**Radio-controlled tracked flail mower for steep banks**

**Who needs it and why**
- Road, rail and river contractors mow banks too steep for a tractor or for a person on foot.
- The operator stands clear and drives by radio.

**Work**
- 1.3 m flail head, rotor at 3,000 rpm
- Banks up to 55 degrees, in any direction
- Cut height from 30 to 75 mm, in at least four steps
- Head follows the ground: 12 degrees of roll each way, and must not be pressed into the turf
- Cutter lifts at least 350 mm and drops at least 250 mm from mowing level
- Tool mount carries 500 kg, for other tools
- 6 km/h on the level
- Ground clearance 120 mm

**Transport**
- At most 1.6 m wide, 3.2 m long, 1.35 m high and 1,600 kg
- Can be lashed to a trailer

**Safety and rules**
- Stop button on the machine and on the transmitter
- Either one, or a lost signal, stops the drives without relying on software
- EU Stage V emissions, 12 V electrics
- Guards hold back thrown stones

**Environment and service**
- Rain, mud, chaff, stumps and stones, −10 to 40 °C
- Worn cutters are changed in the field with hand tools
- Daily checks without lifting gear

**Volume and making**
- 200 a year
- We are a farm and municipal machinery maker. We cut, form, weld, machine and paint, and have regular suppliers of castings, forgings, mouldings, extrusions, springs, gears, engines, hydraulics and electronics.

---

**1. What a 55 degree bank asks**

I take 1,430 kg.
- Climbing pull: 1,430 × 9.81 × sin 55° = 11.5 kN.
- Tipping sideways: the tracks reach 655 mm from the middle, so the centre of gravity must lie below 655 / tan 55° = 459 mm.
- Tipping lengthwise: the tracks bear over 1,070 mm, so even midway along them it must lie below 535 / tan 55° = 375 mm. Its height and place are still to be worked out from the weights.
- Grip: tan 55° is 1.43, more than friction gives, so something must bite into the turf.

**2. Tracks, with the engine between them**

Four wheels would put only a few tyre lugs into the ground. A track bears over 1,070 mm, about 15 links with two 22 mm lugs each. Two tracks share the pull among some 60 lugs, about 190 N each.

An engine above the tracks would leave more room, but its sump would rise from 262 to at least 478 mm. With 215 kg of engine that lifts the centre of gravity by 32 mm. So it stands lengthwise in a tub between the tracks, crankshaft at 440 mm.

**3. One diesel, closed hydraulic loops**

A shaft to the head would have to bend through 38 degrees of lift and 14 of roll each way. Hoses do this easily. A 36 kW Stage V diesel drives three piston pumps and a gear pump in line.

- *Tracks:* each wheel motor gives 332 cm³ × 250 bar / 2π = 1,320 N m. The climb needs 11.5 kN / 2 × 0.160 m = 920 N m. The spring-applied brake holds 1,600 N m.
- *Speed:* a 9.5 cm³ pump at 3,000 rpm turns the motor at 86 rpm, or 5.2 km/h. The target therefore needs a two-speed motor; I rate it at 117 rpm, 7 km/h, which takes a second displacement of 9.5 × 3,000 / 117 = 244 cm³.
- *Rotor:* 18 cm³ × 280 bar / 2π = 80 N m, 25 kW at 3,000 rpm. I expect pump and motor to leak 5% each at full load, so a pump of 18 cm³ would give only 2,700 rpm. The pump therefore has 21 cm³, and a stop screw holds its stroke to about 20: 20 × 0.95 × 0.95 / 18 × 3,000 = 3,010 rpm. Running free, the rotor turns at up to 3,330 rpm, within the motor's 3,600.

With the rotor at full load its pump takes 20 cm³ × 280 bar × 50 turns a second = 28 kW, and 8 kW remain before other losses. Up the steepest bank that allows at most 2.5 km/h, so the operator must slow down.

**4. Keeping the track on**

In reverse the idler takes twice the track's pull, 2 × 8.2 = 16.5 kN. The recoil spring, 289 N/mm wound up by 60 mm, holds 17.3 kN. At the relief's 300 bar the idler takes 19.8 kN and gives about 8 mm of its 20. A grease cylinder behind it sets the tension. Each of the idler's two double-row bearings sees 8.2 kN against a static rating of 20; the rollers' single-row bearings, rated 11.6, would leave little for shocks.

**5. A head that rides and is never pushed**

A float position in the valve would have to bypass the checks that hold the load. Instead, the lift rams' eyes are pinned in slots 80 mm long. With the rams run right out, the pins stand mid-slot, and the head rides on its rear roller. Two springs take part of its weight.

Two 50/25 rams pull 28 kN each at 190 bar. On their shortest lever, 136 mm, that is 7.6 kN m. The 500 kg, with its centre 0.4 m ahead of the mount face and so 1.23 m from the pivot, needs 6.0.

The head rolls on a 60 mm pin. If the tracks push one end of it into a stump, 16.5 kN × 0.66 m = 10.9 kN m. The pin alone yields at 7.5, so two headed pins 134 mm out, which also stop the roll, must take at least the rest: 3.4 / 0.134 = 25 kN on an M20 bolt. That leaves the pin nothing in hand, so the sharing of the load must be calculated before release, and the pin made thicker if it yields.

**6. Rotor and drive**

A motor in line with the rotor would stand about 180 mm out at ankle height and leave that strip uncut beside a wall. I put it inboard on a tower and drive down by a 36 mm toothed belt at 1:1. The guard stands 75 mm out. The belt's working pull is 80 N m / 51 mm = 1.6 kN.

The guard's face has cooling slots 7 mm wide, and ISO 13857 asks for 20 mm behind a slot of that width. On the rotor's pulley a bolt head turns 9 mm behind the outside, and its washer 18 mm. So the face is solid to 34 mm from the rotor's axis, which puts the nearest slot 21 mm from the washer's rim. This costs about a fifth of the slots' area.

Twenty pairs of flails sit 63.5 mm apart and cut 67 mm each, so they overlap. The tips run at 0.136 m × 314 rad/s = 43 m/s, and at up to 47 when the rotor runs free. Each pair's bolt draws out toward the rotor's middle, clear of the end plates. The roller's bracket has five settings.

**7. Chaff, tilt and stopping**

- A folded baffle fills the rear hoop, so cooling air passes only through the radiator. The fan reverses to blow chaff out.
- The tanks draw from their middle, between two baffles.
- Two relays in series feed every solenoid and the engine's run input. The button and the receiver's stop relays each open both coils, so the pumps centre and the brakes close without software. The transmitter is bought in one set with the receiver; its stop button, or a lost signal, drops the receiver's stop relays.

**8. Making 200 a year**

- *Frame, lift and head:* laser-cut and folded S355, welded. Plates are 5 and 8 mm in the tub, 8 in the track frames, 16 in the lift arms and 20 at the mount's back. The carrier's flat side plates serve left and right; the lift lugs are tabbed into the bulkhead.
- *Bores that must line up:* finished after welding, in the lift bosses, idler hubs and rotor ends.
- *Track rollers:* ten a machine, 2,000 a year, sand-cast ductile iron. Treads and bores are turned; the waist stays as cast.
- *Wear parts:* sprocket rings in 450 HB plate; flails in 42CrMo4, bent and hardened to 45 HRC.
- *Doors and cowl:* 2 mm DC01 with rolled shoulders, on hoops of bent box section.
- *Relay box and display pocket:* moulded, which means two tools for 200 pieces a year each.
- *Bought:* engine, pumps, motors, rams, valves, tracks, bearings, belt, coolers, controllers and the radio set of receiver and transmitter.

**9. Hoses and looms**

Rotor hoses leave by couplers on the right, with a smaller one for the motor's case drain. The hood's leave on the left. Both sets arch to the head in sleeves. Case drains return to the tank separately. Looms run in conduit through grommets.

**10. Assembly and service**

1. Weld and coat the frame.
2. Pin on the lift frame, rams and springs.
3. Fit yokes, idlers, wheel motors, sprockets and rollers; lever on the tracks.
4. Fit the oil tank and valves, lower in the engine, then add pumps, fuel tank, baffle, coolers and electrics.
5. Bolt on hoops and roof; put in the battery; hang doors, cowl and nose.
6. Bolt on the tool mount and offer up the head, built aside.
7. Couple the hoses, fill, bleed and test every stop.

The nose opens 45 degrees, the doors 75 and the cowl 60, all on gas struts. The battery comes out through the left doorway.

**11. Check against the brief**

| Target | Verdict |
|---|---|
| 1.3 m head | Met between the end plates, 1,304 mm; the flails sweep 1,274, leaving 15 mm uncut at each end |
| 3,000 rpm | Met under load as long as leakage takes no more than 1 − 18 / 21 = 14%; I expect 10. The leakage is to be tested, and the pump's stroke set by it. The seals of the rotor's bearings are still to be confirmed for this speed |
| 55 degrees | Pull and brakes met; missed in the idler's fork, which has too little in hand for shocks; tipping not shown: if the centre of gravity proves too high, heavy units must move down or the tracks grow longer; tipping, grip and engine lubrication to be tested, the last once the engine's maker allows this tilt |
| Cut 30 to 75 mm | Met: 20 to 85, five steps |
| Roll 12 degrees | Met: 14 |
| Lift 350, drop 250 mm | Met: about 400 and 300 |
| 500 kg | The rams lift it at the shortest lever, with the tool's centre up to 0.4 m ahead of the mount face: 7.6 kN m against 6.0, the rest being for the lift frame's own weight. Whether the machine tips forward under it must yet be calculated |
| 6 km/h | Met: 7 |
| Clearance 120 mm | Met: 136 under the drain plug's guard |
| Width, length, height | Met: 1,438, 2,793 and 1,206 mm |
| 1,600 kg | Met: 1,430 |
| Lashing | Four eyes are fitted; their strength under the straps' pull is not yet calculated |
| Stops | The machine's button is fitted; the transmitter's button or a lost signal opens the same circuit through the receiver. Each stop to be tested |
| Stage V, 12 V | Met: the engine is bought to Stage V, with particulate filter, and every circuit is 12 V |
| Thrown stones | Hood and rubber flaps fitted; to be tested |
| Weather and heat | To be tested, with the belt's heat in its guard |
| Field service | Met: flails are bolted, covers open by hand |

Weak spots, all of which must be settled before release:
- The rotor has no brake and runs down through its relief valves. At 300 bar they hold it back with 86 N m, so I estimate 0.17 kg m² × 349 rad/s / 86 N m = 0.7 s from its free speed, once the pump has centred. Flails still turning can catch whoever reaches in after a stop, so the run-down must be timed, and a brake added if it proves long.
- The rotor's bearings are sealed, and at the free speed their lips rub at π × 0.046 m × 55.5 turns a second = 8 m/s. That may be more than they are rated for, even at 3,000 rpm. The bearing's maker must confirm the speed, or open bearings with separate seals must take their place.
- Across the steepest bank about 8 of the 28.5 litres of fuel may be out of reach, an estimate to be tested. The buyer must be asked whether the other 20 are enough there; if not, the tank needs a sump round its suction.
- The idler's fork is estimated at 280 MPa on that bank, against a yield of 355, so a shock of 1.27 times that load bends it. Strain gauges on the first machine must show where the stress peaks and how much shocks add. If it bends and throws the track, the other side's brake holds only 1,600 / 0.160 = 10 kN of the 11.5, so it must be stiffened until shocks are covered too, at some cost in weight.

The model has neither a stiffened idler fork nor a rotor brake yet.

design.py (build123d, millimetres) builds the pieces and their assembly, and ends with product, the parts list, where each made piece names the folder of its shop programs. Its other words: bodies: what moves as one, the first standing still; joins: how the copies of a body hold; joints: a tree, each at 0 in the pose drawn; stops: copies that meet at the end of a range; loops: pins that close a linkage; couples: gears, screws, belts and cables; followers: pushed along until they touch; rolls: how it runs on the floor; springs: their two ends; cables: drawn only; order: each copy with the way it comes from, and how far; show: about six seconds of the product at work; along: threaded on before the wire is fixed; bends: pressed aside as the other moves; yearly: how many are made in a year; spec: the ratings, loads, sizes and flows of such a product; drives: what moves each axis; tools: tool points with their payload. Part 1 of 7:

FILE: design.py
"""Radio-controlled tracked slope mower with a 1.3 m flail head.

x runs to the machine's left, y rearward from the idler axles, z up from the floor.
Plates of one weldment are drawn from that weldment's datum, so that they share its sizes.
"""

import math
from collections import namedtuple
from contextlib import contextmanager

from build123d import *


# ---------------------------------------------------------------- fasteners and fits
PITCH = {3: 0.5, 5: 0.8, 6: 1, 8: 1.25, 10: 1.5, 12: 1.75, 16: 2, 20: 2.5}
CLEAR = {3: 3.4, 6: 6.6, 8: 9, 10: 11, 12: 13.5, 16: 17.5, 20: 21}
BOLT_HEAD = {6: (10, 6.6, 14.2), 8: (13, 8.1, 18), 10: (15, 9.2, 22.3), 12: (16, 11.5, 26.6), 16: (21, 14.4, 35), 20: (27, 17.1, 43)}  # DIN 6921: flats, height, flange
NUT_BODY = {6: (10, 6, 14.2), 8: (13, 8, 17.9), 10: (15, 10, 21.8), 12: (18, 12, 26), 16: (24, 16, 34.5)}  # DIN 6923
WELD_NUT = {6: (10, 7, 18.5), 8: (13, 10, 22.5), 10: (16, 13, 26.5)}  # DIN 977
LEAD_IN = 1
CENTRE_HOLE = (2, 3.5)  # for the lathe's tailstock: radius, depth
SEAT_PRESS = 0.02  # a bearing's turning outer ring in its seat, N7, against a shoulder; more would close its raceway
JOURNAL_PRESS = 0.02  # a bearing's turning inner ring on its journal, m5
SLIP = 0.02  # the play of a ring that stands still
BUSH_PRESS = 0.06  # a wrapped bush comes this much over its H7 bore
PIN_PLAY = 0.1
FLATS_CUT = 5  # spanner flats lie this much under a head's diameter

# ---------------------------------------------------------------- tracks
TRACK_X, TRACK_W = 515, 280
CARCASS_T, LUG_H, LINKS, TRACK_PITCH = 18, 22, 47, 72
LUG_PATH = [(14, 30), (62, -4), (139, -26)]  # a chevron's tip, knee and end: across, along
LUG_FOOT, LUG_TOP = 38, 15
HORN_X, HORN_H = (14, 32), 22
POCKET = (40, 30, 26)  # the sprocket's teeth pass right through, between the steel cores, and push the soil out: long inside, long outside, wide
CORD_DEPTH = 12
WHEELBASE = 1192
TEETH, TOOTH_H, SPROCKET_T = 14, 22, 20
IDLER_R, ROLLER_R, SPROCKET_R = 132, 65, TEETH * TRACK_PITCH / (2 * math.pi) - CORD_DEPTH
TRACK_T = CARCASS_T + LUG_H
IDLER = (0, TRACK_T + IDLER_R)
SPROCKET = (WHEELBASE, 290)
FIRST_ROLLER, ROLLER_STEP = 284, 262
ROLLER_SINK = 1  # the lower rollers carry the machine, and press this far into the rubber
ROLLERS = [(FIRST_ROLLER + k * ROLLER_STEP, TRACK_T + ROLLER_R - ROLLER_SINK) for k in range(4)] + [(784, 364)]
ROLLER_W, ROLLER_WAIST = 114, [(ROLLER_R, -39), (38, -35, 4)]  # the waist is left as cast
IDLER_W, IDLER_HUB_D, IDLER_MIDDLE_T, IDLER_SIDE_T = 92, 80, 20, 10  # three discs on a hub
WHEEL_BEARING = (25, 62, 17)  # 6305-2RS, static rating 11.6 kN: bore, outside, width
IDLER_BEARING = (25, 62, 25.4)  # 3305-2RS, static rating 20 kN
RING_SHOULDER, SEAL_ROOM, SEAL_SUNK = 36.6, 10, 0.5  # across their inner rings; a shaft seal lies in front of each bearing, its lip 2.5 mm onto the spacer's land
WHEEL_BORE, SPACER_D, SPACER_PROUD = 41, 40, 4.5  # the bore centres the sleeve, and the seals hold the spacers
SPACER_L = SEAL_ROOM + SPACER_PROUD
SPACER_O_RING, SPACER_GROOVE, SEALED_BORE = (25, 2.5), (29, 3.4), 25.2  # seals a spacer that no nut clamps on its axle: bore and cord, the groove's diameter and width
WHEEL_PLAY, AXLE_HEAD_D, AXLE_WASHER = 1, 32, (17, 45, 6)  # a wheel goes between its plates with this play; the washer, DIN 6340, bridges the axle's hole
DRUM_D, DRUM_WALL, DRUM_FACE_X, DRUM_FACE_T = 210, 8, 630, 10
HUB_PILOT, HUB_STUD_R, HUB_STUDS = 80, 70, 5
MOTOR_BODY_D, MOTOR_FLANGE_D, MOTOR_FLANGE_T, MOTOR_BOLT_R = 170, 236, 15, 103

# ---------------------------------------------------------------- track frames
FRAME_GAP, FRAME_T = 124, 8
FRAME_IN, FRAME_OUT = TRACK_X - FRAME_GAP / 2, TRACK_X + FRAME_GAP / 2
FRAME_TOP = 260
FRAME_FRONT = [(-48, 68, 10), (-80, 110, 20), (-80, 226, 20), (-48, FRAME_TOP, 20), (675, FRAME_TOP, 90), (772, 412, 36), (850, 358, 40), (985, 372, 10)]
OUTER_REAR = [(1000, 215, 20), (1046, 194, 30), (1114, 118, 35), (1098, 68, 20)]
INNER_REAR = [(1100, 420, 80), (1324, 420, 128), (1324, 156, 128), (1160, 156, 20), (1098, 68, 20)]
RAIL_Y, RAIL_T = (-60, 200), 10  # the idler's axle stays between the rails at full take-up
RIB_RISE_Y, RIB_TAPER_Y, RIB_END_H = 120, 280, 24  # the upper rail runs on as a rib under the top plate to the abutment, and stiffens the idler's fork
RAIL_BOLTS, GUIDE_Y, GUIDE_Z = [(62, 104), (120, 104)], (44, 148), 50  # the lower rail reaches down to guide the track
YOKE_H, YOKE_T, YOKE_Y, YOKE_BACK_T = 92, 10, (-32, 178), 16
# In reverse and under braking the idler takes twice the track's pull, 16.5 kN at the rated torque. The spring's 289 N/mm hold it with 17.4 kN;
# its whole recoil frees 40 mm of track, and it takes 56 to lift the track off the teeth.
RECOIL, RECOIL_Z, RECOIL_WIRE, RECOIL_D, RECOIL_L, RECOIL_COILS, RECOIL_PRELOAD = 20, 206, 20, 100, 316, 11, 60
# On a new track the grease cylinder stands 50 out of its 90: let back, it frees the track for removal; pumped on, it takes up 79 mm of stretch and wear.
TENSIONER_STROKE, TENSIONER_OUT = 90, 50
# The tie rod winds the spring up and is then tightened on its shoulder. When it is undone, the spring is slack with 24 mm of thread still in.
TIE_D, TIE_THREAD, TIE_REACH, TIE_HEAD, TIE_HOLE_DEPTH = 28, 20, 84, (60, 14, 8), 92  # the head's diameter and height, and the height of its flats
TIE_LOCK_R, TIE_LOCK_HOLE = 22, 7  # a screw through one of the head's four holes slides in one of the yoke's three, and keeps the rod from turning
ABUTMENT_Y, ABUTMENT_T = 620, 20
ACCESS, ACCESS_BOLT = (545, 205), 66
LASHING = [((162, 158), 60), ((1010, 158), 120)]  # where each eye bends away from the frame, and the way that it points
LASHING_W, LASHING_T, LASHING_FOOT, LASHING_REACH, LASHING_BEND, LASHING_HOLE = 64, 10, 24, 48, 45, 34
DATA_PLATE, DATA_PLATE_SIZE = (908, 300), (105, 68)
DATA_RIVETS = [(u * 46, v * 27) for u in (1, -1) for v in (1, -1)]

# ---------------------------------------------------------------- tub
BELLY_Z, BELLY_T, TUB_T = 148, 8, 5
FLOOR_Z = BELLY_Z + BELLY_T
BAY_X, TUB_X = 190, 322
GUARD_LINE = [(-205, FLOOR_Z), (-205, 410), (-163, 570)]
BULKHEAD_Y, BULKHEAD_T = 439, 8
BAY_REAR = BULKHEAD_Y + BULKHEAD_T
DECK_Z, DECK_T, SILL_Z = 580, 8, 602
TAIL_LINE = [(1300, FLOOR_Z), (1410, 480), (1236, 480)]
SHELF_Z = TAIL_LINE[1][1]
CROSS_W, CROSS_H, CROSS_WALL = 100, 80, 6
CROSS_Y = (BAY_REAR + CROSS_W / 2, 990)
CROSS_TOP = FLOOR_Z + CROSS_H
BRACE_Y, BRACE_T, BRACE_H = 1304, 10, 96  # ties the tail of a track frame to the tub
OUTRIGGER_Y, OUTRIGGER_T, OUTRIGGER_BOLTS = 301, 8, [(262, 518), (262, 554)]
BAY_HATCH, BAY_COVER, BAY_COVER_T = (34, 250, 442, 546), (-15, 288, 408, 566), 3  # from and to in y, then in z: a hand reaches the valves through here
BAY_COVER_BOLTS = [(0, 546), (24, 426), (140, 423), (272, 436), (272, 546)]  # the second stands behind the arc of the ram's eye pin
COUPLERS, DRAIN_COUPLER, DRAIN_SIZE = [(335, 582), (335, 532)], (298, 550), 0.75  # the rotor motor's case drain has a smaller coupler on the right plate

# ---------------------------------------------------------------- lift
LIFT_PIVOT, LIFT_RANGE = (340, 225), (-16, 22)  # 300 down and 400 up at the rotor
LIFT_RAM_X, LIFT_RAM_FOOT, LIFT_RAM_EYE = 254, (400, 400), (-70, 305)
LIFT_PIN, LIFT_BUSH = 25, (25, 28, 25)
LUG_X, LUG_T = (217, 311), 10  # middles of the two lugs on each side
ARM_X, ARM_T = 294, 16
LIFT_FACE, LIFT_Z = -348, (212, 342)
LIFT_BEAM_Z, LIFT_BEAM_DEPTH, LIFT_BEAM_T, LIFT_BEAM_R = (218, 298), 56, 8, 15  # a channel boxes the front plate from arm to arm: 117 MPa when the tracks push one end of the head
FLAG_T, FLAG_REACH = 6, 38
LUG_TABS, TAB_DEPTH = [(260, 300), (390, 430)], 6  # locate the lugs in the bulkhead
# The rams' eyes are pinned in slots that are longer than the stroke left at mowing level. Run right out, the rams stand in mid-slot
# and cannot press the head down: it rides on its roller, free to rise 13 degrees and to fall 16.
LIFT_SLOT, SLOT_PLAY = 80, 0.3
EYE_PIN_HEAD, EYE_WASHER, CROSS_PIN = (40, 8), (25, 44, 4), (6, 40)  # ISO 7089 and ISO 8752
LIFT_STOP, LIFT_STOP_T = (-46, 507), 12  # keeps a bouncing head off the nose, and stands clear of the cheek when the rams are shut
CHAIN_BOLT, SPRING_POST, SPRING_X = (-182, 318), (345, 385), 333  # the coils keep 17 mm from the track
LIFT_SPRING_D, LIFT_SPRING_WIRE, POST_NECK = 50, 8.5, 5.2  # the neck's radius
LIFT_SPRING_COILS, LIFT_SPRING_STRETCH = 31, 70  # 1.7 kN each, which take a quarter of the head's weight off its roller
Ram = namedtuple("Ram", "bore rod tube pin eye_w neck closed stroke barrel")
LIFT_RAM = Ram(50, 25, 60, LIFT_PIN, 60, 27, 412, 110, 290)  # the ends of their strokes stop the lift and the hood
HOOD_RAM = Ram(25, 16, 35, 16, 36, 18, 401, 75, 275)

# ---------------------------------------------------------------- tool mount and float
FLOAT_Z, FLOAT_ANGLE, FLOAT_PIN, FLOAT_BUSH = 312, 14, 60, (60, 65, 40)
MOUNT_T, FLOAT_PLATE_T, MOUNT_FRONT = 20, 16, -491
MOUNT_BOLTS = [(x, z) for x in (-172, 172) for z in (245, 315)]
MOUNT_WEB_X, FLOAT_TUBE_D = 104, 80
SLOT_R, SLOT_PIN, SLOT_PIN_HEAD, SLOT_X = 134, 30, (54, 10, 5), (114, 150)  # the head's diameter and height, and the height of its flats
SADDLE_Y, SADDLE_T = -549, 10  # the float pin's second support
HEADSTOCK_Y = MOUNT_FRONT - 2 - FLOAT_PLATE_T  # front of the head's back plate, beyond the thrust washer
HEADSTOCK_X, HEADSTOCK_TOP = 102, 362
FLOAT_SPRING_Y, FLOAT_LUG_T, FLOAT_POSTS = -448, 12, [(-135, 408), (-430, 285)]  # x and z on the mount and on the head
FLOAT_SPRING_D, FLOAT_SPRING_WIRE, FLOAT_SPRING_COILS, FLOAT_SPRING_STRETCH = 40, 6.5, 30, 58  # 930 N on a lever of 141 mm balance the drive at the right end

# ---------------------------------------------------------------- flail head
HEAD_IN, END_T, SHELL_T = 652, 10, 6
HEAD_OUT = HEAD_IN + END_T
ROTOR, MOTOR = (-742, 190), (-630, 425)
SEAM = (-895, 318.5)  # between shell and hood
SHELL_TOP, SHELL_BACK = 350, [(-520, 256), (-520, 195), (-492, 146)]
END_LOWER = [(-502, 255, 12), (-502, 100, 10), (-476, 80, 12), (-484, 46, 12), (-600, 38), (-850, 46, 60), (-1000, 100, 60), (-1086, 190, 40), (-1088, 287, 25)]
END_HOLES = [(-1039, 240), (-536, 227)]  # the rear one stands clear of the shell's seam
LIFTING_EYE = (-752, 380)
RIB_LINE, RIB_W = [(-950, 220), (-842, 318), (-672, 312), (-520, 112)], 30
SKID_T, SKID_BOLTS, SKID_STEP = 6, [(-1016, 143), (-834, 63), (-497, 68)], 3  # a skid turns down about its rear bolt, this many degrees a hole
RUNNER_LINE, RUNNER_W = [(-1062, 132), (-985, 62, 150), (-660, 35, 300), (-490, 52)], 26
ROTOR_TUBE_D, ROTOR_WALL, ROTOR_HALF, TUBE_HALF = 114.3, 7, 640, 565  # a turned end is welded on at each side of the tube
STUB_D, STUB_L, STUB_PRESS = 40, 40, 0.04
WEIGHT_X, WEIGHT_T, WEIGHT_ARC = 620, 16, 44
ROTOR_BEARING, BEARING_X = (35, 72, 28), 595  # BS2-2207-2RS: bore, outside, width
CIRCLIP_GROOVE, CIRCLIP_SLOT, CIRCLIP_T = 75, 2.65, 2.5  # DIN 472 72 x 2.5, locates the drive bearing
BEARING_FLOAT = 2  # the idle bearing slides this far in its seat
HOUSING_D, HOUSING_X, HOUSING_BOLT = 92, 587, 26
DRIVE_FLANGE_D, DRIVE_FLANGE_T, DRIVE_BOLT_R = 152, 8, 66
STUB_SLOT, FILLER_PLAY, FILLER_BOLT_ANGLE, FILLER_FOOT = 46, 0.3, 9.5, 43  # the rotor's stub comes up through this slot, and a plate bolted to the drive housing closes it
STATIONS, STATION_STEP, FLAIL_PIN_R = 20, 63.5, 80
FLAIL_T, FLAIL_W, FLAIL_SHANK, FLAIL_WING, FLAIL_ANGLE = 6, 40, 33, 38, 52  # a pair cuts 67 wide
BUSH_D, BUSH_L, FLAIL_LUG_T = 18, 13, 6
BELT_PITCH, BELT_W, PULLEY_TEETH = 8, 36, 40  # 840-8M-36
PULLEY_X, PULLEY_W, DRIVE_SHAFT = 674, 40, 30
MOTOR_SHAFT, MOTOR_SHAFT_L, MOTOR_KEY = 19.05, 58.8, 4.78  # SAE J744 19-1, long, with its 3/16 inch key
BELT_TAKE_UP = 4  # the motor slides this far each way to tension the belt
KEY = (8, 7, 32)  # DIN 6885 A
SAE_A, SAE_B = (82.55, 106.4), (101.6, 146)  # two-bolt flanges of pumps and motor: pilot, bolt spacing
BELT_GUARD_R, BELT_GUARD_DEPTH, BELT_GUARD_T = 88, 72, 3
BELT_GUARD_SLOT, BELT_GUARD_SOLID = 7, 34  # no slot comes nearer to the rotor's axis, where a bolt head and its washer turn close behind the face
GROUND_ROLLER, GROUND_ROLLER_D, GROUND_ROLLER_WALL, GROUND_ROLLER_HALF = (-588, 50), 100, 6, 639
BRACKET_PIVOT, BRACKET_BOLT = (-680, 85), (-625, 97)
HEIGHT_ANGLES = (-19, -9.5, 0, 8.5, 16.5)  # the roller's bracket at cuts of 85, 69, 52, 36 and 20
FLAP_T, STRIP_T, STRIP_W = 6, 3, 30
FLAP_BOLTS = [156 * k for k in range(-4, 5)]
HOOD_X, HOOD_T, HOOD_L, HOOD_SLOPE, LIP_L, LIP_ANGLE = 649, 3, 258, 14, 58, 95
HINGE_H, HOOD_HINGES, HOOD_OPEN = 18, (-600, -210, 210, 600), 70
HOOD_PIN, HOOD_BRACKET_BOLTS = (-68, 56), [(54, -22), (54, 22)]  # along the hood and above it
HOOD_LOCK = (-93, -14)  # a pin through end plate and cheek locks the hood shut while its ram is off
HOOD_RIB_T, HOOD_RIB_H, HOOD_BAR_Y = 6, 36, -14  # carry the ram's thrust to the hinges
HOOD_RAM_FOOT, EAR_T, HOOD_BRACKET_T = (-505, 432), 6, 5
EAR_X = (HOOD_RAM.eye_w + EAR_T) / 2 + 1
EAR_BOLTS = [(x, y) for x in (-46, 46) for y in (-590, -525)]

# ---------------------------------------------------------------- hoops and covers
BODY_X, BODY_TOP, SHOULDER_R, SKIN_T = 348, 1118, 160, 2
HOOP_W, HOOP_DEPTH, HOOP_WALL, HOOP_PROUD = 60, 30, 3, 4
HOOP_X, HOOP_R = BODY_X + HOOP_PROUD, SHOULDER_R + HOOP_PROUD
HOOP_Y, HOOP_BOLT_Z, HOOP_SLEEVE_D, LATCH_BOSS_D = BAY_REAR + HOOP_W / 2, (330, 560), 22, 12
STAY_SLEEVE_D, TAB_BOLT_Z, TAB_T = 14, (637, 671), 8
REAR_FOOT, REAR_LEAN, REAR_HOOP_H, FOOT_T, FOOT_BOLT = (1158, 590), 14, 548, 10, 60
SEAM_GAP = 3
ROOF_X, ROOF_T, ROOF_BOLT_X = 90, 3, 45
ROOF_FLANGE, LEDGE_T = 30, 8
ROOF_VENT = (950, 380, 60)  # middle, long, wide
DOOR_Z, DOOR_HINGE_Y, DOOR_OPEN = 597, (690, 1130), 75
DOOR_HINGE = (ROOF_X + SEAM_GAP / 2, BODY_TOP + 7)
DOOR_VENTS = [[(562, 946), (724, 946), (638, 674), (564, 640)], [(770, 946), (890, 946), (826, 728), (694, 692)], [(928, 946), (1136, 946), (1113, 858), (906, 858)], [(894, 816), (1102, 816), (1080, 728), (872, 728)]]
DOOR_PULL, DOOR_LOCK = (818, 678), (818, 622)
COWL_L, COWL_DROP, COWL_OPEN = 338, 95, 60
COWL_VENT = [(1338, 920), (1496, 920), (1426, 632), (1268, 632)]
COWL_TOP_VENT = (1385, 1535, 22, 72)  # from y, to y, and between these angles round the shoulder
COWL_HINGE, COWL_HINGE_X = (1335, 1146), 168
NOSE_FRONT, NOSE_REAR = -203, BAY_REAR - SEAM_GAP
NOSE_RADII, BROW_RADII, NOSE_FLAT = (200, 390, 630), (55, 110, 525), 8  # three arcs a side, at the band and at the hoop
BAND_Z, BAND_TAIL = (695, 855), (352, 587)
NOSE_HINGE, NOSE_OPEN = (-138, 545), 45
COLLAR_Z, COLLAR_FRONT, COLLAR_REAR = 583, (192, -160), (324, 438)
DISPLAY_WINDOW, POCKET_X = (168, 425, 706, 822), 308
DISPLAY = (278, 764)
FASCIA_T = 2
STOP_Y, AERIAL_Y = 286, 226
LATCH_FREE, LATCH_STRETCH, REAR_LATCH_H = 75, 25, 55  # stretched, a latch pulls about 110 N; its cover asks 73 on the steepest bank
LATCH_L = LATCH_FREE + LATCH_STRETCH
BUMP_D, BUMP_H, BUMP_LUG_T, BUMP_REACH, NOSE_BUMP_Y, COWL_BUMP_H = 20, 15, 6, 12, 355, 125  # the latches pull the covers onto these
NOSE_LATCH, NOSE_LATCH_ANGLE = (HOOP_Y, 592), 128
STRUT_LUG_H, STRUT_LUG_T, STRUT_EYE_W = 28, 10, 10
STRUT_LUG_W, DOOR_RAIL_X, DOOR_RAIL_T, DOOR_RAIL_H = 36, 122, 6, 30  # the rail carries a strut's thrust to the door's hinges
DOOR_STRUT_Y, DOOR_STRUT_X = 1122, DOOR_RAIL_X + DOOR_RAIL_T + STRUT_LUG_W / 2  # at the cool end of the engine
NOSE_STRUT_X, NOSE_STRUT_Y = -203, 10
COWL_STRUT_X, COWL_STRUT_H = -322, 60

# ---------------------------------------------------------------- engine bay and front bay
CRANK_Z, PUMP_FACE, PUMP_L, SAE_B_T = 440, 520, 130, 16
MOUNT_X, MOUNT_D, MOUNT_H, MOUNT_PAD_T, MOUNT_BOLT, MOUNT_FLANGE_T = 200, 72, 50, 12, 50, 5
ENGINE_FOOT_Z, ENGINE_FOOT_T = CROSS_TOP + MOUNT_PAD_T + MOUNT_H, 12
FAN_Z, FAN_Y = 750, 1235
RADIATOR_Y, RADIATOR_BOLTS = (1300, 1385), [(x, y) for x in (-265, 265) for y in (1305, 1355)]
BUFFER_D, BUFFER_H = 30, 20
RADIATOR_X, RADIATOR_Z, RADIATOR_TOP = 245, SHELF_Z + BUFFER_H, 1020
# A folded bulkhead fills the rear hoop round the fan's shroud. Air gets from the cowl to the engine bay only through the core, and no hand gets from there to the fan.
STAY_MIDDLE, STAY_BOLTS = 200, (-100, -60, 60, 100)  # along the rear hoop from its foot, then from that middle
STAY_T, STAY_W, STAY_HALF = 8, 44, 172  # the tapped bars on its flanges
AIR_BAFFLE_T, AIR_BAFFLE_R, AIR_BAFFLE_TOP, AIR_BAFFLE_CORNER, AIR_BAFFLE_FOOT = 3, 4, 1088, 126, 40
AIR_BAFFLE_Y, AIR_BAFFLE_X = RADIATOR_Y[0] - BUFFER_H, HOOP_X - HOOP_DEPTH - STAY_T  # its rear face, and its flanges' outer faces
AIR_BAFFLE_BOLTS, AIR_BAFFLE_BUFFERS = [(x, AIR_BAFFLE_Y - 26) for x in (-240, 240)], [(x, z) for x in (-222, 222) for z in (610, 930)]
SHROUD_D, SHROUD_GAP, STUB_HOLE, FOAM_W, FOAM_T = 430, 6, 44, 24, 10
FOAM_SQUEEZED = 7  # between the baffle and the shroud's flange
COOLER_HOSE, COOLER_HOSE_HOLE = (276, 590), 30
COOLER_BOLTS, COOLER_GAP, COOLER_DEPTH, COOLER_PORT_Z = [(x, z) for x in (-215, 215) for z in (650, 890)], 20, 63, 690  # chaff falls out of the gap
AIR_FILTER, AIR_FILTER_BOLTS = (1000, 925), [(-40, 905), (40, 905)]
ENGINE_TOP = 830
EXHAUST, EXHAUST_D, EXHAUST_WALL, EXHAUST_Z = (18, 590), 60, 2, 980
EXHAUST_RISE, EXHAUST_SWAY = 150, 13  # the stack ends just above the roof, and moves with the engine on its mounts
EXHAUST_COWL, EXHAUST_COWL_HALF, EXHAUST_COWL_T, EXHAUST_COWL_R = [(-57, 88), (64, 62)], 47, 1.5, 6  # x and height of its top at the mouth and at the back; its facets are plain bends, wide of the swaying stack
BATTERY, BATTERY_SIZE, BATTERY_BOLT = (222, 781), (175, 242, 190), 134  # EN 50342 size L2
Tank = namedtuple("Tank", "long wide high y z bolt spigot")
FUEL_TANK = Tank(370, 312, 262, 250, DECK_Z, 70, 10)  # 28.5 litres
OIL_TANK = Tank(300, 240, 194, -72, FLOOR_Z, 60, 35)  # 11 litres, and 2.1 of air; the suction's bore of 32 passes 30 l/min at 0.6 m/s
TANK_T, TANK_TAB, NECK_D, NECK_H = 3, 30, 60, 45
VALVES = [(-85, 250), (85, 250)]
VALVE_SIZE, VALVE_BOLT, VALVE_PORTS = (110, 200, 90), 115, range(-84, 85, 24)
TANK_BOSS_D, TANK_BOSS_L, TANK_THREAD, BAFFLE_X = 30, 10, 16, 50
SENDER, SENDER_L, TANK_DRAIN, FUEL_RETURN = (-26, 50), 180, (100, -70), (26, 50)  # from a tank's middle
PLUG_GUARD = (30, 50, 80, 12)  # a ring under the belly, in which the oil tank's plug lies 8 deep: bore, small and large diameter, height
FILTER, FILTER_D, FILTER_BOLT, FILTER_ANGLE, FILTER_PAD_T, FILTER_PORT = (-96, 0), 56, 46, 40, 12, (0, 52, 40)  # hangs in the oil tank, under the open nose
FUEL_OUTLET = (34, 0, 16)  # of the cock and the check valve, from the top of their dip tubes
PREFILTER, PREFILTER_D, PREFILTER_OUT, PREFILTER_BOLT, PREFILTER_FOOT = (1010, 575), 72, 46, 60, 6  # on the left tub side, behind the door and away from the exhaust and the battery's poles
PREFILTER_PORTS = [(-PREFILTER_OUT, y, 34) for y in (-20, 20)]  # in and out
MANIFOLD = (0, 110)
CASE_DRAINS, CASE_DRAIN_D = [(125, 30), (90, 70), (-128, 90)], 18  # beyond the baffles, a tube each for the pumps, the track motors and the rotor motor
PUMP_INLET = (0, 72, 70)  # the mouth of the gear pump's flanged elbow
CONTROLLERS, RECEIVER, RELAY_BOX = [(-200, 930), (200, 930)], (0, 1040), (0, 910)  # x and z on the bulkhead
CONTROLLER_BOLT, RECEIVER_BOLT, RELAY_BOX_BOLT = 78, 82, 92
MAIN_FUSE, LOOM_CLIPS, CLIP_D, CLIP_BOLT = (150, 800), [(-120, 660), (110, 660), (-30, 660)], 20, 21
RELAY_BOX_SIZE, BOARD_SIZE, BOARD_HOLES, BOARD_Z = (160, 110, 45), (140, 90, 1.6), (130, 80), 10
TILT_SENSOR, HORN, ISOLATOR = (-220, 700), (-220, 780), (245, 765)
LOOM_HOLES, LOOM_HOLE_D, BAY_HOSE_HOLE, HOSE_HOLE_D = [(275, 835), (250, 690)], 60, (380, 520), 90


# ---------------------------------------------------------------- drawing aids
def polar(radius, angle, about=(0, 0)):
    return about[0] + radius * math.cos(math.radians(angle)), about[1] + radius * math.sin(math.radians(angle))


def bearing_of(a, b):
    """The direction from a to b, in degrees."""
    return math.degrees(math.atan2(b[1] - a[1], b[0] - a[0]))


def turned(point, angle, about=(0, 0)):
    return polar(math.dist(point, about), bearing_of(about, point) + angle, about)


def circle_of(radius, count, start=0, about=(0, 0)):
    return [polar(radius, start + 360 * k / count, about) for k in range(count)]


def mirrored(points):
    """A whole outline from its half at positive u."""
    return [*points, *[(-p[0], *p[1:]) for p in points[::-1]]]


def turned_over(points):
    """The other half of a section that is the same above and below v = 0."""
    return [(p[0], -p[1], *p[2:]) for p in points[::-1]]


def outline(points, radius=0):
    """The face of a polygon. A point is (u, v), or (u, v, corner radius)."""
    corners, edges = [Vector(p[0], p[1]) for p in points], []
    ends = []
    for k, point in enumerate(points):
        here, r = corners[k], point[2] if len(point) > 2 else radius
        a, b = (corners[k - 1] - here).normalized(), (corners[(k + 1) % len(points)] - here).normalized()
        half = math.radians(a.get_angle(b)) / 2
        ends.append((here + a * r / math.tan(half), here + b * r / math.tan(half)))
        if r:
            edges.append(Edge.make_three_point_arc(ends[k][0], here + (a + b).normalized() * (r / math.sin(half) - r), ends[k][1]))
    edges += [Edge.make_line(ends[k - 1][1], ends[k][0]) for k in range(len(points)) if (ends[k - 1][1] - ends[k][0]).length > 1e-6]
    return Face(Wire(edges))


def polygon(points, radius=0, mode=Mode.ADD):
    add(outline(points, radius), mode=mode)


def folded(line, thickness, radius):
    """The corners of a bent strip's section. The metal lies left of line (right, if thickness is negative);
    radius, or a point's third number, is the inside radius. thickness may be given leg by leg."""
    legs = [bearing_of(a, b) for a, b in zip(line, line[1:])]
    thick = thickness if isinstance(thickness, list) else [thickness] * len(legs)
    near, far = [line[0][:2]], [polar(thick[0], legs[0] + 90, line[0])]
    for k, point in enumerate(line[1:-1]):
        turn = math.radians((legs[k + 1] - legs[k] + 180) % 360 - 180)
        r, t = point[2] if len(point) > 2 else radius, min(map(abs, thick))
        inside = turn * thick[k] > 0
        along = (thick[k] * math.cos(turn) - thick[k + 1]) / math.sin(turn)
        near.append((*point[:2], r + t * inside))
        far.append((*polar(along, legs[k], polar(thick[k], legs[k] + 90, point)), r + t * (not inside)))
    return [*near, line[-1][:2], polar(thick[-1], legs[-1] + 90, line[-1]), *far[::-1]]


def holes(diameter, points):
    with Locations(*points):
        Circle(diameter / 2, mode=Mode.SUBTRACT)


def slot(a, b, width, mode=Mode.ADD):
    """A round-ended bar from a to b."""
    with Locations(((a[0] + b[0]) / 2, (a[1] + b[1]) / 2)):
        SlotCenterToCenter(math.dist(a, b), width, rotation=bearing_of(a, b), mode=mode)


def rectangle(u0, u1, v0, v1, radius=0, mode=Mode.ADD):
    polygon([(u0, v0), (u1, v0), (u1, v1), (u0, v1)], radius, mode)


def block(x, y, z, radius=0, mode=Mode.ADD):
    """A box between the given limits, with its upright edges rounded."""
    add(Solid.extrude(Pos(0, 0, z[0]) * outline([(x[0], y[0]), (x[1], y[0]), (x[1], y[1]), (x[0], y[1])], radius), (0, 0, z[1] - z[0])), mode=mode)


def rod(diameter, a, b, mode=Mode.ADD):
    way = Vector(b) - Vector(a)
    add(Solid.make_cylinder(diameter / 2, way.length, Plane(a, z_dir=way)), mode=mode)


def lathe(profile):
    """Revolves a half section of (radius, z) points about z."""
    revolve(Plane.XZ * outline(profile), Axis.Z)


def at(point, up=(0, 0, 1), along=None):
    """The place whose origin is point, whose z is up and whose x is along."""
    return Plane(point, x_dir=along, z_dir=up).location


def plan(front, radii):
    """The nose seen from above, from its right rear round the front to its left rear: three arcs of 30 degrees a side."""
    reach = [r * math.tan(math.radians(15)) for r in radii]
    second = polar(reach[0] + NOSE_FLAT + reach[1], 30)
    third = polar(reach[1] + NOSE_FLAT + reach[2], 60, second)
    half = [(BODY_X - third[0] + x, front + y, r - SKIN_T) for (x, y), r in zip([(0, 0), second, third], radii)]
    return [(-x, y, r) for x, y, r in half[::-1]] + half


def nose_line(front, radii, rear):
    return [(-BODY_X, rear), *plan(front, radii), (BODY_X, rear)]


SHELL_LINE = [polar(2, HOOD_SLOPE, SEAM), polar((SHELL_TOP - SEAM[1]) / math.sin(math.radians(HOOD_SLOPE)), HOOD_SLOPE, SEAM), (-645, SHELL_TOP), *SHELL_BACK]
BELT_ANGLE = bearing_of(ROTOR, MOTOR)
BELT_MIDDLE = polar(math.dist(ROTOR, MOTOR) / 2, BELT_ANGLE, ROTOR)
HOOD_FRAME = Pos(0, *SEAM) * Rot(HOOD_SLOPE, 0, 0)  # y runs back along the hood, z square to it
LIP_FRAME = Pos(0, -HOOD_L, 0) * Rot(LIP_ANGLE, 0, 0)  # in the hood's frame, on the outside of its lip
REAR_FLAP_FRAME = Pos(0, *SHELL_LINE[-2]) * Rot(bearing_of(*SHELL_LINE[-2:]), 0, 0) * Rot(0, 0, 180)
REAR_FRAME = Pos(0, *REAR_FOOT) * Rot(-REAR_LEAN, 0, 0)  # z runs up the rear hoop
BONNET_SLOPE = bearing_of((NOSE_FRONT, BAND_Z[1]), (BAY_REAR, BODY_TOP))
FLAP_BOLT_Y = -34


def on_bonnet(y):
    return Pos(0, y, BAND_Z[1] + (y - NOSE_FRONT) * math.tan(math.radians(BONNET_SLOPE))) * Rot(BONNET_SLOPE, 0, 0)


def on_rear_hoop(y, z):
    """Product y and z of a point given in the rear hoop's frame."""
    return turned((REAR_FOOT[0] + y, REAR_FOOT[1] + z), -REAR_LEAN, REAR_FOOT)


def on_hood(y, z):
    return turned((SEAM[0] + y, SEAM[1] + z), HOOD_SLOPE, SEAM)


LEDGE_Y = (BAY_REAR + HOOP_W, REAR_FOOT[0] - HOOP_W / 2 / math.cos(math.radians(REAR_LEAN)) + (BODY_TOP - ROOF_T - LEDGE_T - REAR_FOOT[1]) * math.tan(math.radians(REAR_LEAN)))
ROOF_Y = (LEDGE_Y[0] + 1, LEDGE_Y[1] - 1)
ROOF_BOLTS = [(x, y) for y in (LEDGE_Y[0] + 21, LEDGE_Y[1] - 21) for x in (-ROOF_BOLT_X, ROOF_BOLT_X)]
EXHAUST_COWL_BOLTS = [(x, y) for y in (ROOF_BOLTS[0][1], 2 * EXHAUST[1] - ROOF_BOLTS[0][1]) for x in (-ROOF_BOLT_X, ROOF_BOLT_X)]  # the front pair also holds the roof
HINGE_SCREWS = [(22, -18), (22, 18)]  # from the hinge's pin: across, along
REAR_LATCH = (on_rear_hoop(0, REAR_LATCH_H), -22)
NOSE_KEEPER, COWL_KEEPER = polar(LATCH_L, NOSE_LATCH_ANGLE, NOSE_LATCH), polar(LATCH_L, REAR_LATCH[1], REAR_LATCH[0])


def gas_strut(stroke):
    """A stock gas spring 10/22 with eyes: twice its stroke and 104 long."""
    return Ram(19, 10, 22, 8, STRUT_EYE_W, 24, stroke + 104, stroke, stroke + 70)


def strut_ends(gas, eye, hinge, angle, wall, way):
    """A strut's foot and eye. The foot lies on the line from wall toward way, where the strut is fully out when its cover has opened by angle."""
    along, across = turned(turned(eye, angle, hinge), -way, wall)
    return [polar(along - wall[0] + math.sqrt((gas.closed + gas.stroke) ** 2 - (across - wall[1]) ** 2), way, wall), eye]


DOOR_GAS, NOSE_GAS, COWL_GAS = gas_strut(250), gas_strut(200), gas_strut(250)
DOOR_STRUT = strut_ends(DOOR_GAS, (DOOR_STRUT_X, BODY_TOP - SKIN_T - STRUT_LUG_H), DOOR_HINGE, DOOR_OPEN, (TUB_X - TUB_T - STRUT_LUG_H, SILL_Z), -90)
NOSE_STRUT = strut_ends(NOSE_GAS, (NOSE_STRUT_Y, BAND_Z[0] - STRUT_LUG_H), NOSE_HINGE, NOSE_OPEN, (0, DECK_Z + STRUT_LUG_H), 0)
COWL_STRUT = strut_ends(COWL_GAS, on_rear_hoop(COWL_L - STRUT_LUG_H, COWL_STRUT_H), COWL_HINGE, COWL_OPEN, on_rear_hoop(HOOP_W / 2 + STRUT_LUG_H, 0), -90 - REAR_LEAN)


# ================================================================ catalogue units
SHOULDER_SCREW_D = 8  # shoulder diameter, h8
SHOULDER_SCREW_L = 12  # shoulder length, +0.25 / 0
SHOULDER_SCREW_M = 6  # thread, major diameter
SHOULDER_SCREW_PITCH = 1  # thread pitch
SHOULDER_SCREW_B = 11  # thread length below the shoulder, neck included
SHOULDER_SCREW_NECK = 4.58  # neck diameter between thread and shoulder
SHOULDER_SCREW_NECKW = 2.6  # neck length, without thread
SHOULDER_SCREW_RELIEF = 2  # grinding relief under the head, where the shoulder doesn't guide
SHOULDER_SCREW_HEAD = 13  # head diameter
SHOULDER_SCREW_K = 5.5  # head height
SHOULDER_SCREW_HEX = 4  # hexagon socket, across flats
SHOULDER_SCREW_SOCKET = 3.3  # socket depth


def make_shoulder_screw_screw():
    down = (Align.CENTER, Align.CENTER, Align.MAX)
    with BuildPart() as screw:
        with Locations((0, 0, SHOULDER_SCREW_L + SHOULDER_SCREW_K)):
            Cylinder(SHOULDER_SCREW_HEAD / 2, SHOULDER_SCREW_K, align=down)
        chamfer(screw.edges().group_by(Axis.Z)[-1], 0.04 * SHOULDER_SCREW_HEAD)
        with BuildSketch(Plane.XY.offset(SHOULDER_SCREW_L + SHOULDER_SCREW_K)):
            RegularPolygon(SHOULDER_SCREW_HEX / 2, 6, major_radius=False)
        extrude(amount=-SHOULDER_SCREW_SOCKET, mode=Mode.SUBTRACT)
        with Locations((0, 0, SHOULDER_SCREW_L)):
            Cylinder(0.47 * SHOULDER_SCREW_D, SHOULDER_SCREW_RELIEF, align=down)
        with Locations((0, 0, SHOULDER_SCREW_L - SHOULDER_SCREW_RELIEF)):
            Cylinder(SHOULDER_SCREW_D / 2, SHOULDER_SCREW_L - SHOULDER_SCREW_RELIEF, align=down)  # the ground shoulder
        chamfer(screw.edges().group_by(Axis.Z)[0], 0.03 * SHOULDER_SCREW_D)
        Cylinder(SHOULDER_SCREW_NECK / 2, SHOULDER_SCREW_NECKW, align=down)
        with Locations((0, 0, -SHOULDER_SCREW_NECKW)):
            Cylinder(SHOULDER_SCREW_M / 2, SHOULDER_SCREW_B - SHOULDER_SCREW_NECKW, align=down)  # the thread, at its major diameter
        chamfer(screw.edges().group_by(Axis.Z)[0], 0.6 * SHOULDER_SCREW_PITCH)
    return screw.part


EMERGENCY_STOP_D = 22  # threaded body in the hole
EMERGENCY_STOP_COLLAR = 29.5  # collar diameter
EMERGENCY_STOP_COLLAR_H = 11  # collar height
EMERGENCY_STOP_HEAD = 40  # mushroom head diameter
EMERGENCY_STOP_HEAD_H = 19  # head height
EMERGENCY_STOP_RISE = 39  # head's top above the panel, without a key
EMERGENCY_STOP_TRAVEL = 5  # travel to the latch
EMERGENCY_STOP_KEY_D = 0  # lock barrel in the head, 0 for twist release
EMERGENCY_STOP_PANEL = 2  # panel thickness that it is drawn for
EMERGENCY_STOP_MAX_PANEL = 5  # thickest panel
EMERGENCY_STOP_NUT = 29  # fixing ring diameter
EMERGENCY_STOP_NUT_H = 6  # fixing ring height
EMERGENCY_STOP_DEEP = 47  # depth behind the panel's front, without solder tabs
EMERGENCY_STOP_BLOCK_W = 10  # width of one contact block
EMERGENCY_STOP_BLOCK_L = 38  # length of the contact blocks
EMERGENCY_STOP_BLOCKS = 2  # contact blocks side by side
EMERGENCY_STOP_SCREW = 5.5  # head of a terminal screw, turned from behind (0: solder tabs)
EMERGENCY_STOP_TERM_W = 0  # solder tab's width (0: screw terminals)
EMERGENCY_STOP_TERM_T = 0  # solder tab's thickness
EMERGENCY_STOP_TERM_L = 0  # solder tab's length


def make_emergency_stop_body():
    with BuildPart() as body:
        Cylinder(EMERGENCY_STOP_COLLAR / 2, EMERGENCY_STOP_COLLAR_H, align=(Align.CENTER, Align.CENTER, Align.MIN))
        fillet(body.edges().group_by(Axis.Z)[-1], 1.2)
        Cylinder(EMERGENCY_STOP_D / 2, EMERGENCY_STOP_MAX_PANEL + EMERGENCY_STOP_NUT_H + 2, rotation=(180, 0, 0), align=(Align.CENTER, Align.CENTER, Align.MIN))
        with Locations((0, 0, EMERGENCY_STOP_COLLAR_H)):
            Cylinder(0.41 * EMERGENCY_STOP_D + 0.15, 2 * EMERGENCY_STOP_TRAVEL + 2, mode=Mode.SUBTRACT)  # the head's stem slides here
    return body.part


def make_emergency_stop_head():
    with BuildPart() as head:
        with Locations((0, 0, EMERGENCY_STOP_RISE - EMERGENCY_STOP_HEAD_H / 2)):
            Cylinder(EMERGENCY_STOP_HEAD / 2, EMERGENCY_STOP_HEAD_H)
        fillet(head.edges().group_by(Axis.Z)[-1], 0.5 * EMERGENCY_STOP_HEAD_H)
        fillet(head.edges().group_by(Axis.Z)[0], 1.5)
        with Locations((0, 0, EMERGENCY_STOP_COLLAR_H - 0.8)):
            Cylinder(0.41 * EMERGENCY_STOP_D, EMERGENCY_STOP_RISE - EMERGENCY_STOP_COLLAR_H - 2, align=(Align.CENTER, Align.CENTER, Align.MIN))
        if EMERGENCY_STOP_KEY_D:
            with Locations((0, 0, EMERGENCY_STOP_RISE - 1)):
                Cylinder(EMERGENCY_STOP_KEY_D / 2, 5, align=(Align.CENTER, Align.CENTER, Align.MIN))
            with Locations((0, 0, EMERGENCY_STOP_RISE + 4)):
                Box(2, 0.55 * EMERGENCY_STOP_KEY_D, 6, mode=Mode.SUBTRACT)  # keyway
        else:
            with BuildSketch(Plane.XY.offset(EMERGENCY_STOP_RISE)):  # arrows that show the way to turn
                for a in (0, 120, 240):
                    SlotArc(CenterArc((0, 0), 0.19 * EMERGENCY_STOP_HEAD, a, 60), 0.035 * EMERGENCY_STOP_HEAD)
                    with Locations(Location((0.19 * EMERGENCY_STOP_HEAD * math.cos(math.radians(a)), 0.19 * EMERGENCY_STOP_HEAD * math.sin(math.radians(a)), 0), (0, 0, a + 30))):
                        RegularPolygon(0.07 * EMERGENCY_STOP_HEAD, 3)
            extrude(amount=-0.7, mode=Mode.SUBTRACT)
    return head.part


def make_emergency_stop_nut():
    with BuildPart() as nut:
        with Locations((0, 0, -EMERGENCY_STOP_PANEL - EMERGENCY_STOP_NUT_H / 2)):
            Cylinder(EMERGENCY_STOP_NUT / 2, EMERGENCY_STOP_NUT_H)
            with PolarLocations(EMERGENCY_STOP_NUT / 2, 12):
                Cylinder(0.05 * EMERGENCY_STOP_NUT, EMERGENCY_STOP_NUT_H, mode=Mode.SUBTRACT)
            Cylinder(EMERGENCY_STOP_D / 2, EMERGENCY_STOP_NUT_H, mode=Mode.SUBTRACT)
    return nut.part

def make_emergency_stop_contacts():
    top = -EMERGENCY_STOP_MAX_PANEL - EMERGENCY_STOP_NUT_H - 2
    with BuildPart() as contacts:
        with Locations((0, 0, top - 3)):
            Box(EMERGENCY_STOP_COLLAR, EMERGENCY_STOP_COLLAR, 6)  # coupling on the body's end
        fillet(contacts.edges().filter_by(Axis.Z), 2)
        with Locations((0, 0, (top - 6 - EMERGENCY_STOP_DEEP) / 2)):
            with GridLocations(EMERGENCY_STOP_BLOCK_W, 0, EMERGENCY_STOP_BLOCKS, 1):
                Box(EMERGENCY_STOP_BLOCK_W - 0.3, EMERGENCY_STOP_BLOCK_L, EMERGENCY_STOP_DEEP + top - 6)
        if EMERGENCY_STOP_SCREW:
            with GridLocations(EMERGENCY_STOP_BLOCK_W, EMERGENCY_STOP_BLOCK_L, EMERGENCY_STOP_BLOCKS, 2):
                with Locations((0, 0, 8 - EMERGENCY_STOP_DEEP)):
                    Box(4.5, 12, 4.5, mode=Mode.SUBTRACT)  # the wire goes in at the block's end
            with GridLocations(EMERGENCY_STOP_BLOCK_W, EMERGENCY_STOP_BLOCK_L - 10, EMERGENCY_STOP_BLOCKS, 2):
                with Locations((0, 0, -EMERGENCY_STOP_DEEP)):
                    Cylinder(EMERGENCY_STOP_SCREW / 2 + 0.5, 6, mode=Mode.SUBTRACT)
                with Locations((0, 0, 2.2 - EMERGENCY_STOP_DEEP)):
                    Cylinder(EMERGENCY_STOP_SCREW / 2, 2.4)  # terminal screw, sunk
                with Locations((0, 0, 1 - EMERGENCY_STOP_DEEP)):
                    Box(EMERGENCY_STOP_SCREW, 1, 1.6, mode=Mode.SUBTRACT)
        else:
            with Locations((0, 0, -EMERGENCY_STOP_DEEP - EMERGENCY_STOP_TERM_L / 2)):
                with GridLocations(EMERGENCY_STOP_BLOCK_W, EMERGENCY_STOP_BLOCK_L - 1.6 * EMERGENCY_STOP_TERM_W, EMERGENCY_STOP_BLOCKS, 2):
                    Box(EMERGENCY_STOP_TERM_W, EMERGENCY_STOP_TERM_T, EMERGENCY_STOP_TERM_L)
    return contacts.part


GREASE_NIPPLE_D = 8  # thread, major diameter
GREASE_NIPPLE_DEEP = 5.5  # length of the thread
GREASE_NIPPLE_AF = 9  # hexagon, across flats
GREASE_NIPPLE_BODY = 3  # height of the hexagon
GREASE_NIPPLE_ANGLE = 0  # the head's lean from the thread's axis
GREASE_NIPPLE_Z = 3  # height at which the head's axis leaves the thread's
GREASE_NIPPLE_OUT = 0  # along the head's axis to its foot
GREASE_NIPPLE_HEAD = 6.5  # diameter of the head's bead, which the coupler grips


def make_grease_nipple_nipple():
    lean = math.radians(GREASE_NIPPLE_ANGLE)
    along = (math.sin(lean), 0, math.cos(lean))
    with BuildPart() as nipple:
        Cylinder(GREASE_NIPPLE_D / 2, GREASE_NIPPLE_DEEP, align=(Align.CENTER, Align.CENTER, Align.MAX))
        chamfer(nipple.edges().group_by(Axis.Z)[0], 0.6)
        with BuildSketch():
            RegularPolygon(GREASE_NIPPLE_AF / 2, 6, major_radius=False, rotation=30)  # a flat faces +x
        extrude(amount=GREASE_NIPPLE_BODY)
        with BuildSketch(Plane(origin=(0, 0, GREASE_NIPPLE_Z), x_dir=(along[2], 0, -along[0]), z_dir=(0, -1, 0))):  # half the head
            f = GREASE_NIPPLE_OUT
            Polygon((0, 0), (3, 0), (3, f), (2.45, f + 1.4), (2.45, f + 2.8), (GREASE_NIPPLE_HEAD / 2, f + 3.8), (GREASE_NIPPLE_HEAD / 2, f + 4.9), (1.6, f + 7.5), (0, f + 7.5), align=None)
        revolve(axis=Axis((0, 0, GREASE_NIPPLE_Z), along))
        with Locations(Plane(origin=(0, 0, GREASE_NIPPLE_Z), x_dir=(along[2], 0, -along[0]), z_dir=along).offset(GREASE_NIPPLE_OUT + 7.5)):
            Cylinder(1, 1, mode=Mode.SUBTRACT)
            with Locations((0, 0, -0.9)):
                Sphere(0.9)  # the ball that closes it
        with Locations((0, 0, -GREASE_NIPPLE_DEEP)):
            Cylinder(1.25, GREASE_NIPPLE_DEEP + GREASE_NIPPLE_Z, align=(Align.CENTER, Align.CENTER, Align.MIN), mode=Mode.SUBTRACT)
    return nipple.part


CHAIN_D = 8  # wire diameter
CHAIN_P = 32  # pitch: a link's inside length
CHAIN_W = 28  # a link's outside width
CHAIN_N = 4  # links


def make_chain_chain():
    r = (CHAIN_W - CHAIN_D) / 2  # of the wire's middle, round the link's ends
    side = (CHAIN_P + CHAIN_D) / 2 - r
    with BuildPart() as link:
        with BuildLine(Plane.XZ):
            Line((-r, 0), (-r, side))
            ThreePointArc((-r, side), (0, side + r), (r, side))
            Line((r, side), (r, -side))
            ThreePointArc((r, -side), (0, -side - r), (-r, -side))
            Line((-r, -side), (-r, 0))
        with BuildSketch():
            with Locations((-r, 0)):
                Circle(CHAIN_D / 2)
        sweep()
    step = CHAIN_P - 0.02  # keeps the links a hair apart, so they needn't be fused
    return Part([Location((0, 0, -CHAIN_P / 2 - i * step), (0, 0, 90 * (i % 2))) * link.part.solid() for i in range(CHAIN_N)])


SHAFT_SEAL_D = 40  # shaft diameter
SHAFT_SEAL_OD = 62  # outer diameter, of the housing's bore
SHAFT_SEAL_W = 7  # width
SHAFT_SEAL_DUST = 1  # dust lips: 0 for type A, 1 for type AS


def make_shaft_seal_seal():
    r, h, w = SHAFT_SEAL_D / 2, (SHAFT_SEAL_OD - SHAFT_SEAL_D) / 2, SHAFT_SEAL_W  # h is the room between shaft and housing
    ring = [(0.93, 0), (1, 0.1), (1, 0.9), (0.93, 1), (0.76, 1), (0.72, 0.95), (0.72, 0.28)]
    # the lip touches the shaft at 0.72 of the width: steep (45 deg) on the oil side, shallow (25 deg) on the air side
    lip = [(0.3, 0.28), (0.25, 0.42), (0.3, 0.56), (0.3, 0.76), (0.36, 0.8), (0.36, 0.88), (0.3, 0.95), (0.23, 0.95), (0, 0.72), (0.205, 0.28), (0.22, 0)]
    with BuildPart() as seal:
        with BuildSketch(Plane.XZ):
            with BuildLine():
                Polyline(*[(r + a * h, b * w) for a, b in ring], *[(r + a * w, b * w) for a, b in lip], close=True)
            make_face()
            with Locations((r + 0.34 * w, 0.66 * w)):
                Circle(0.07 * w)  # the garter spring, in its groove, a little to the air side of the edge
            if SHAFT_SEAL_DUST:
                with BuildLine():
                    Polyline(*[(r + a * w, b * w) for a, b in [(0.25, 0.02), (0.25, 0.2), (0, 0.1), (0, 0.04)]], close=True)
                make_face()
        revolve(axis=Axis.Z)
    return seal.part


GROOVED_PIN_D = 3  # shank and drilled hole
GROOVED_PIN_L = 8  # length under the head
GROOVED_PIN_OVER = 3.2  # diameter over the ridges beside the grooves, before it is driven
GROOVED_PIN_DK = 5.2  # head diameter
GROOVED_PIN_K = 1.8  # head height
GROOVED_PIN_C = 0.9  # length of the tapered tip


def make_grooved_pin_pin():
    with BuildPart() as pin:
        with BuildSketch():
            Circle(GROOVED_PIN_D / 2)
            for side in (-17, 17):  # a ridge stands up on both sides of each groove
                with PolarLocations(GROOVED_PIN_OVER / 2 - 0.07 * GROOVED_PIN_D, 3, start_angle=side - 90):
                    Circle(0.07 * GROOVED_PIN_D)
            with PolarLocations(GROOVED_PIN_D / 2, 3, start_angle=-90):
                Rectangle(0.2 * GROOVED_PIN_D, 0.2 * GROOVED_PIN_D, rotation=45, mode=Mode.SUBTRACT)
        extrude(amount=-(GROOVED_PIN_L - GROOVED_PIN_C))
        with Locations((0, 0, -GROOVED_PIN_L + GROOVED_PIN_C / 2)):
            Cone(0.38 * GROOVED_PIN_D, 0.49 * GROOVED_PIN_D, GROOVED_PIN_C)
        with BuildSketch(Plane.XZ):
            with BuildLine():
                TangentArc((0, GROOVED_PIN_K), (GROOVED_PIN_DK / 2, 0), tangent=(1, 0))
                Polyline((GROOVED_PIN_DK / 2, 0), (0, 0), (0, GROOVED_PIN_K))
            make_face()
        revolve(axis=Axis.Z)
    return pin.part


# ================================================================ standard parts
def hexagon_on_flange(flats, height, flange):
    edge = flange / 15
    add(Solid.extrude(outline(circle_of(flats / math.sqrt(3), 6)), (0, 0, height)))
    lathe([(0, 0), (flange / 2, 0), (flange / 2, edge), (flats / 2 - 0.5, edge + 0.22 * (flange - flats)), (0, edge + 0.22 * (flange - flats))])


def make_bolt(d, length):
    with BuildPart() as bolt:
        hexagon_on_flange(*BOLT_HEAD[d])
        lathe([(0, 0), (d / 2, 0), (d / 2, 0.6 - length), (d / 2 - 0.6, -length), (0, -length)])
    return bolt.part


def make_nut(d):
    with BuildPart() as nut:
        hexagon_on_flange(*NUT_BODY[d])
        Hole(d / 2)
    return nut.part


def make_weld_nut(d):
    with BuildPart() as nut:
        hexagon_on_flange(*WELD_NUT[d])
        Hole(d / 2)
    return nut.part


def make_lock_nut():
    with BuildPart() as nut:  # ISO 7040 M12
        with BuildSketch():
            RegularPolygon(9, 6, major_radius=False)
        extrude(amount=10.8)
        lathe([(0, 10.8), (8.45, 10.8), (7.2, 14.4), (0, 14.4)])
        Hole(6)
    return nut.part


def socket_screw(head, d, length, key):
    with BuildPart() as screw:
        lathe([(0, -length), (d / 2 - 0.4, -length), (d / 2, 0.4 - length), (d / 2, 0), *head, (0, head[-1][1])])
        with BuildSketch(Plane.XY.offset(head[-1][1])):
            RegularPolygon(key / 2, 6, major_radius=False)
        extrude(amount=-key / 2, mode=Mode.SUBTRACT)
    return screw.part


def make_button_screw():
    return socket_screw([(5.25, 0), (5.25, 0.6), (4.3, 2), (2.6, 3.3)], 6, 16, 4)


def make_set_screw():
    with BuildPart() as screw:
        lathe([(0, -16), (1.9, -16), (2.5, -15.4), (2.5, 0), (0, 0)])
        with BuildSketch():
            RegularPolygon(1.25, 6, major_radius=False)
        extrude(amount=-3, mode=Mode.SUBTRACT)
    return screw.part


def make_board_screw():
    return socket_screw([(2.75, 0), (2.75, 1.4), (1.8, 2.4)], 2.9, 9.5, 2)
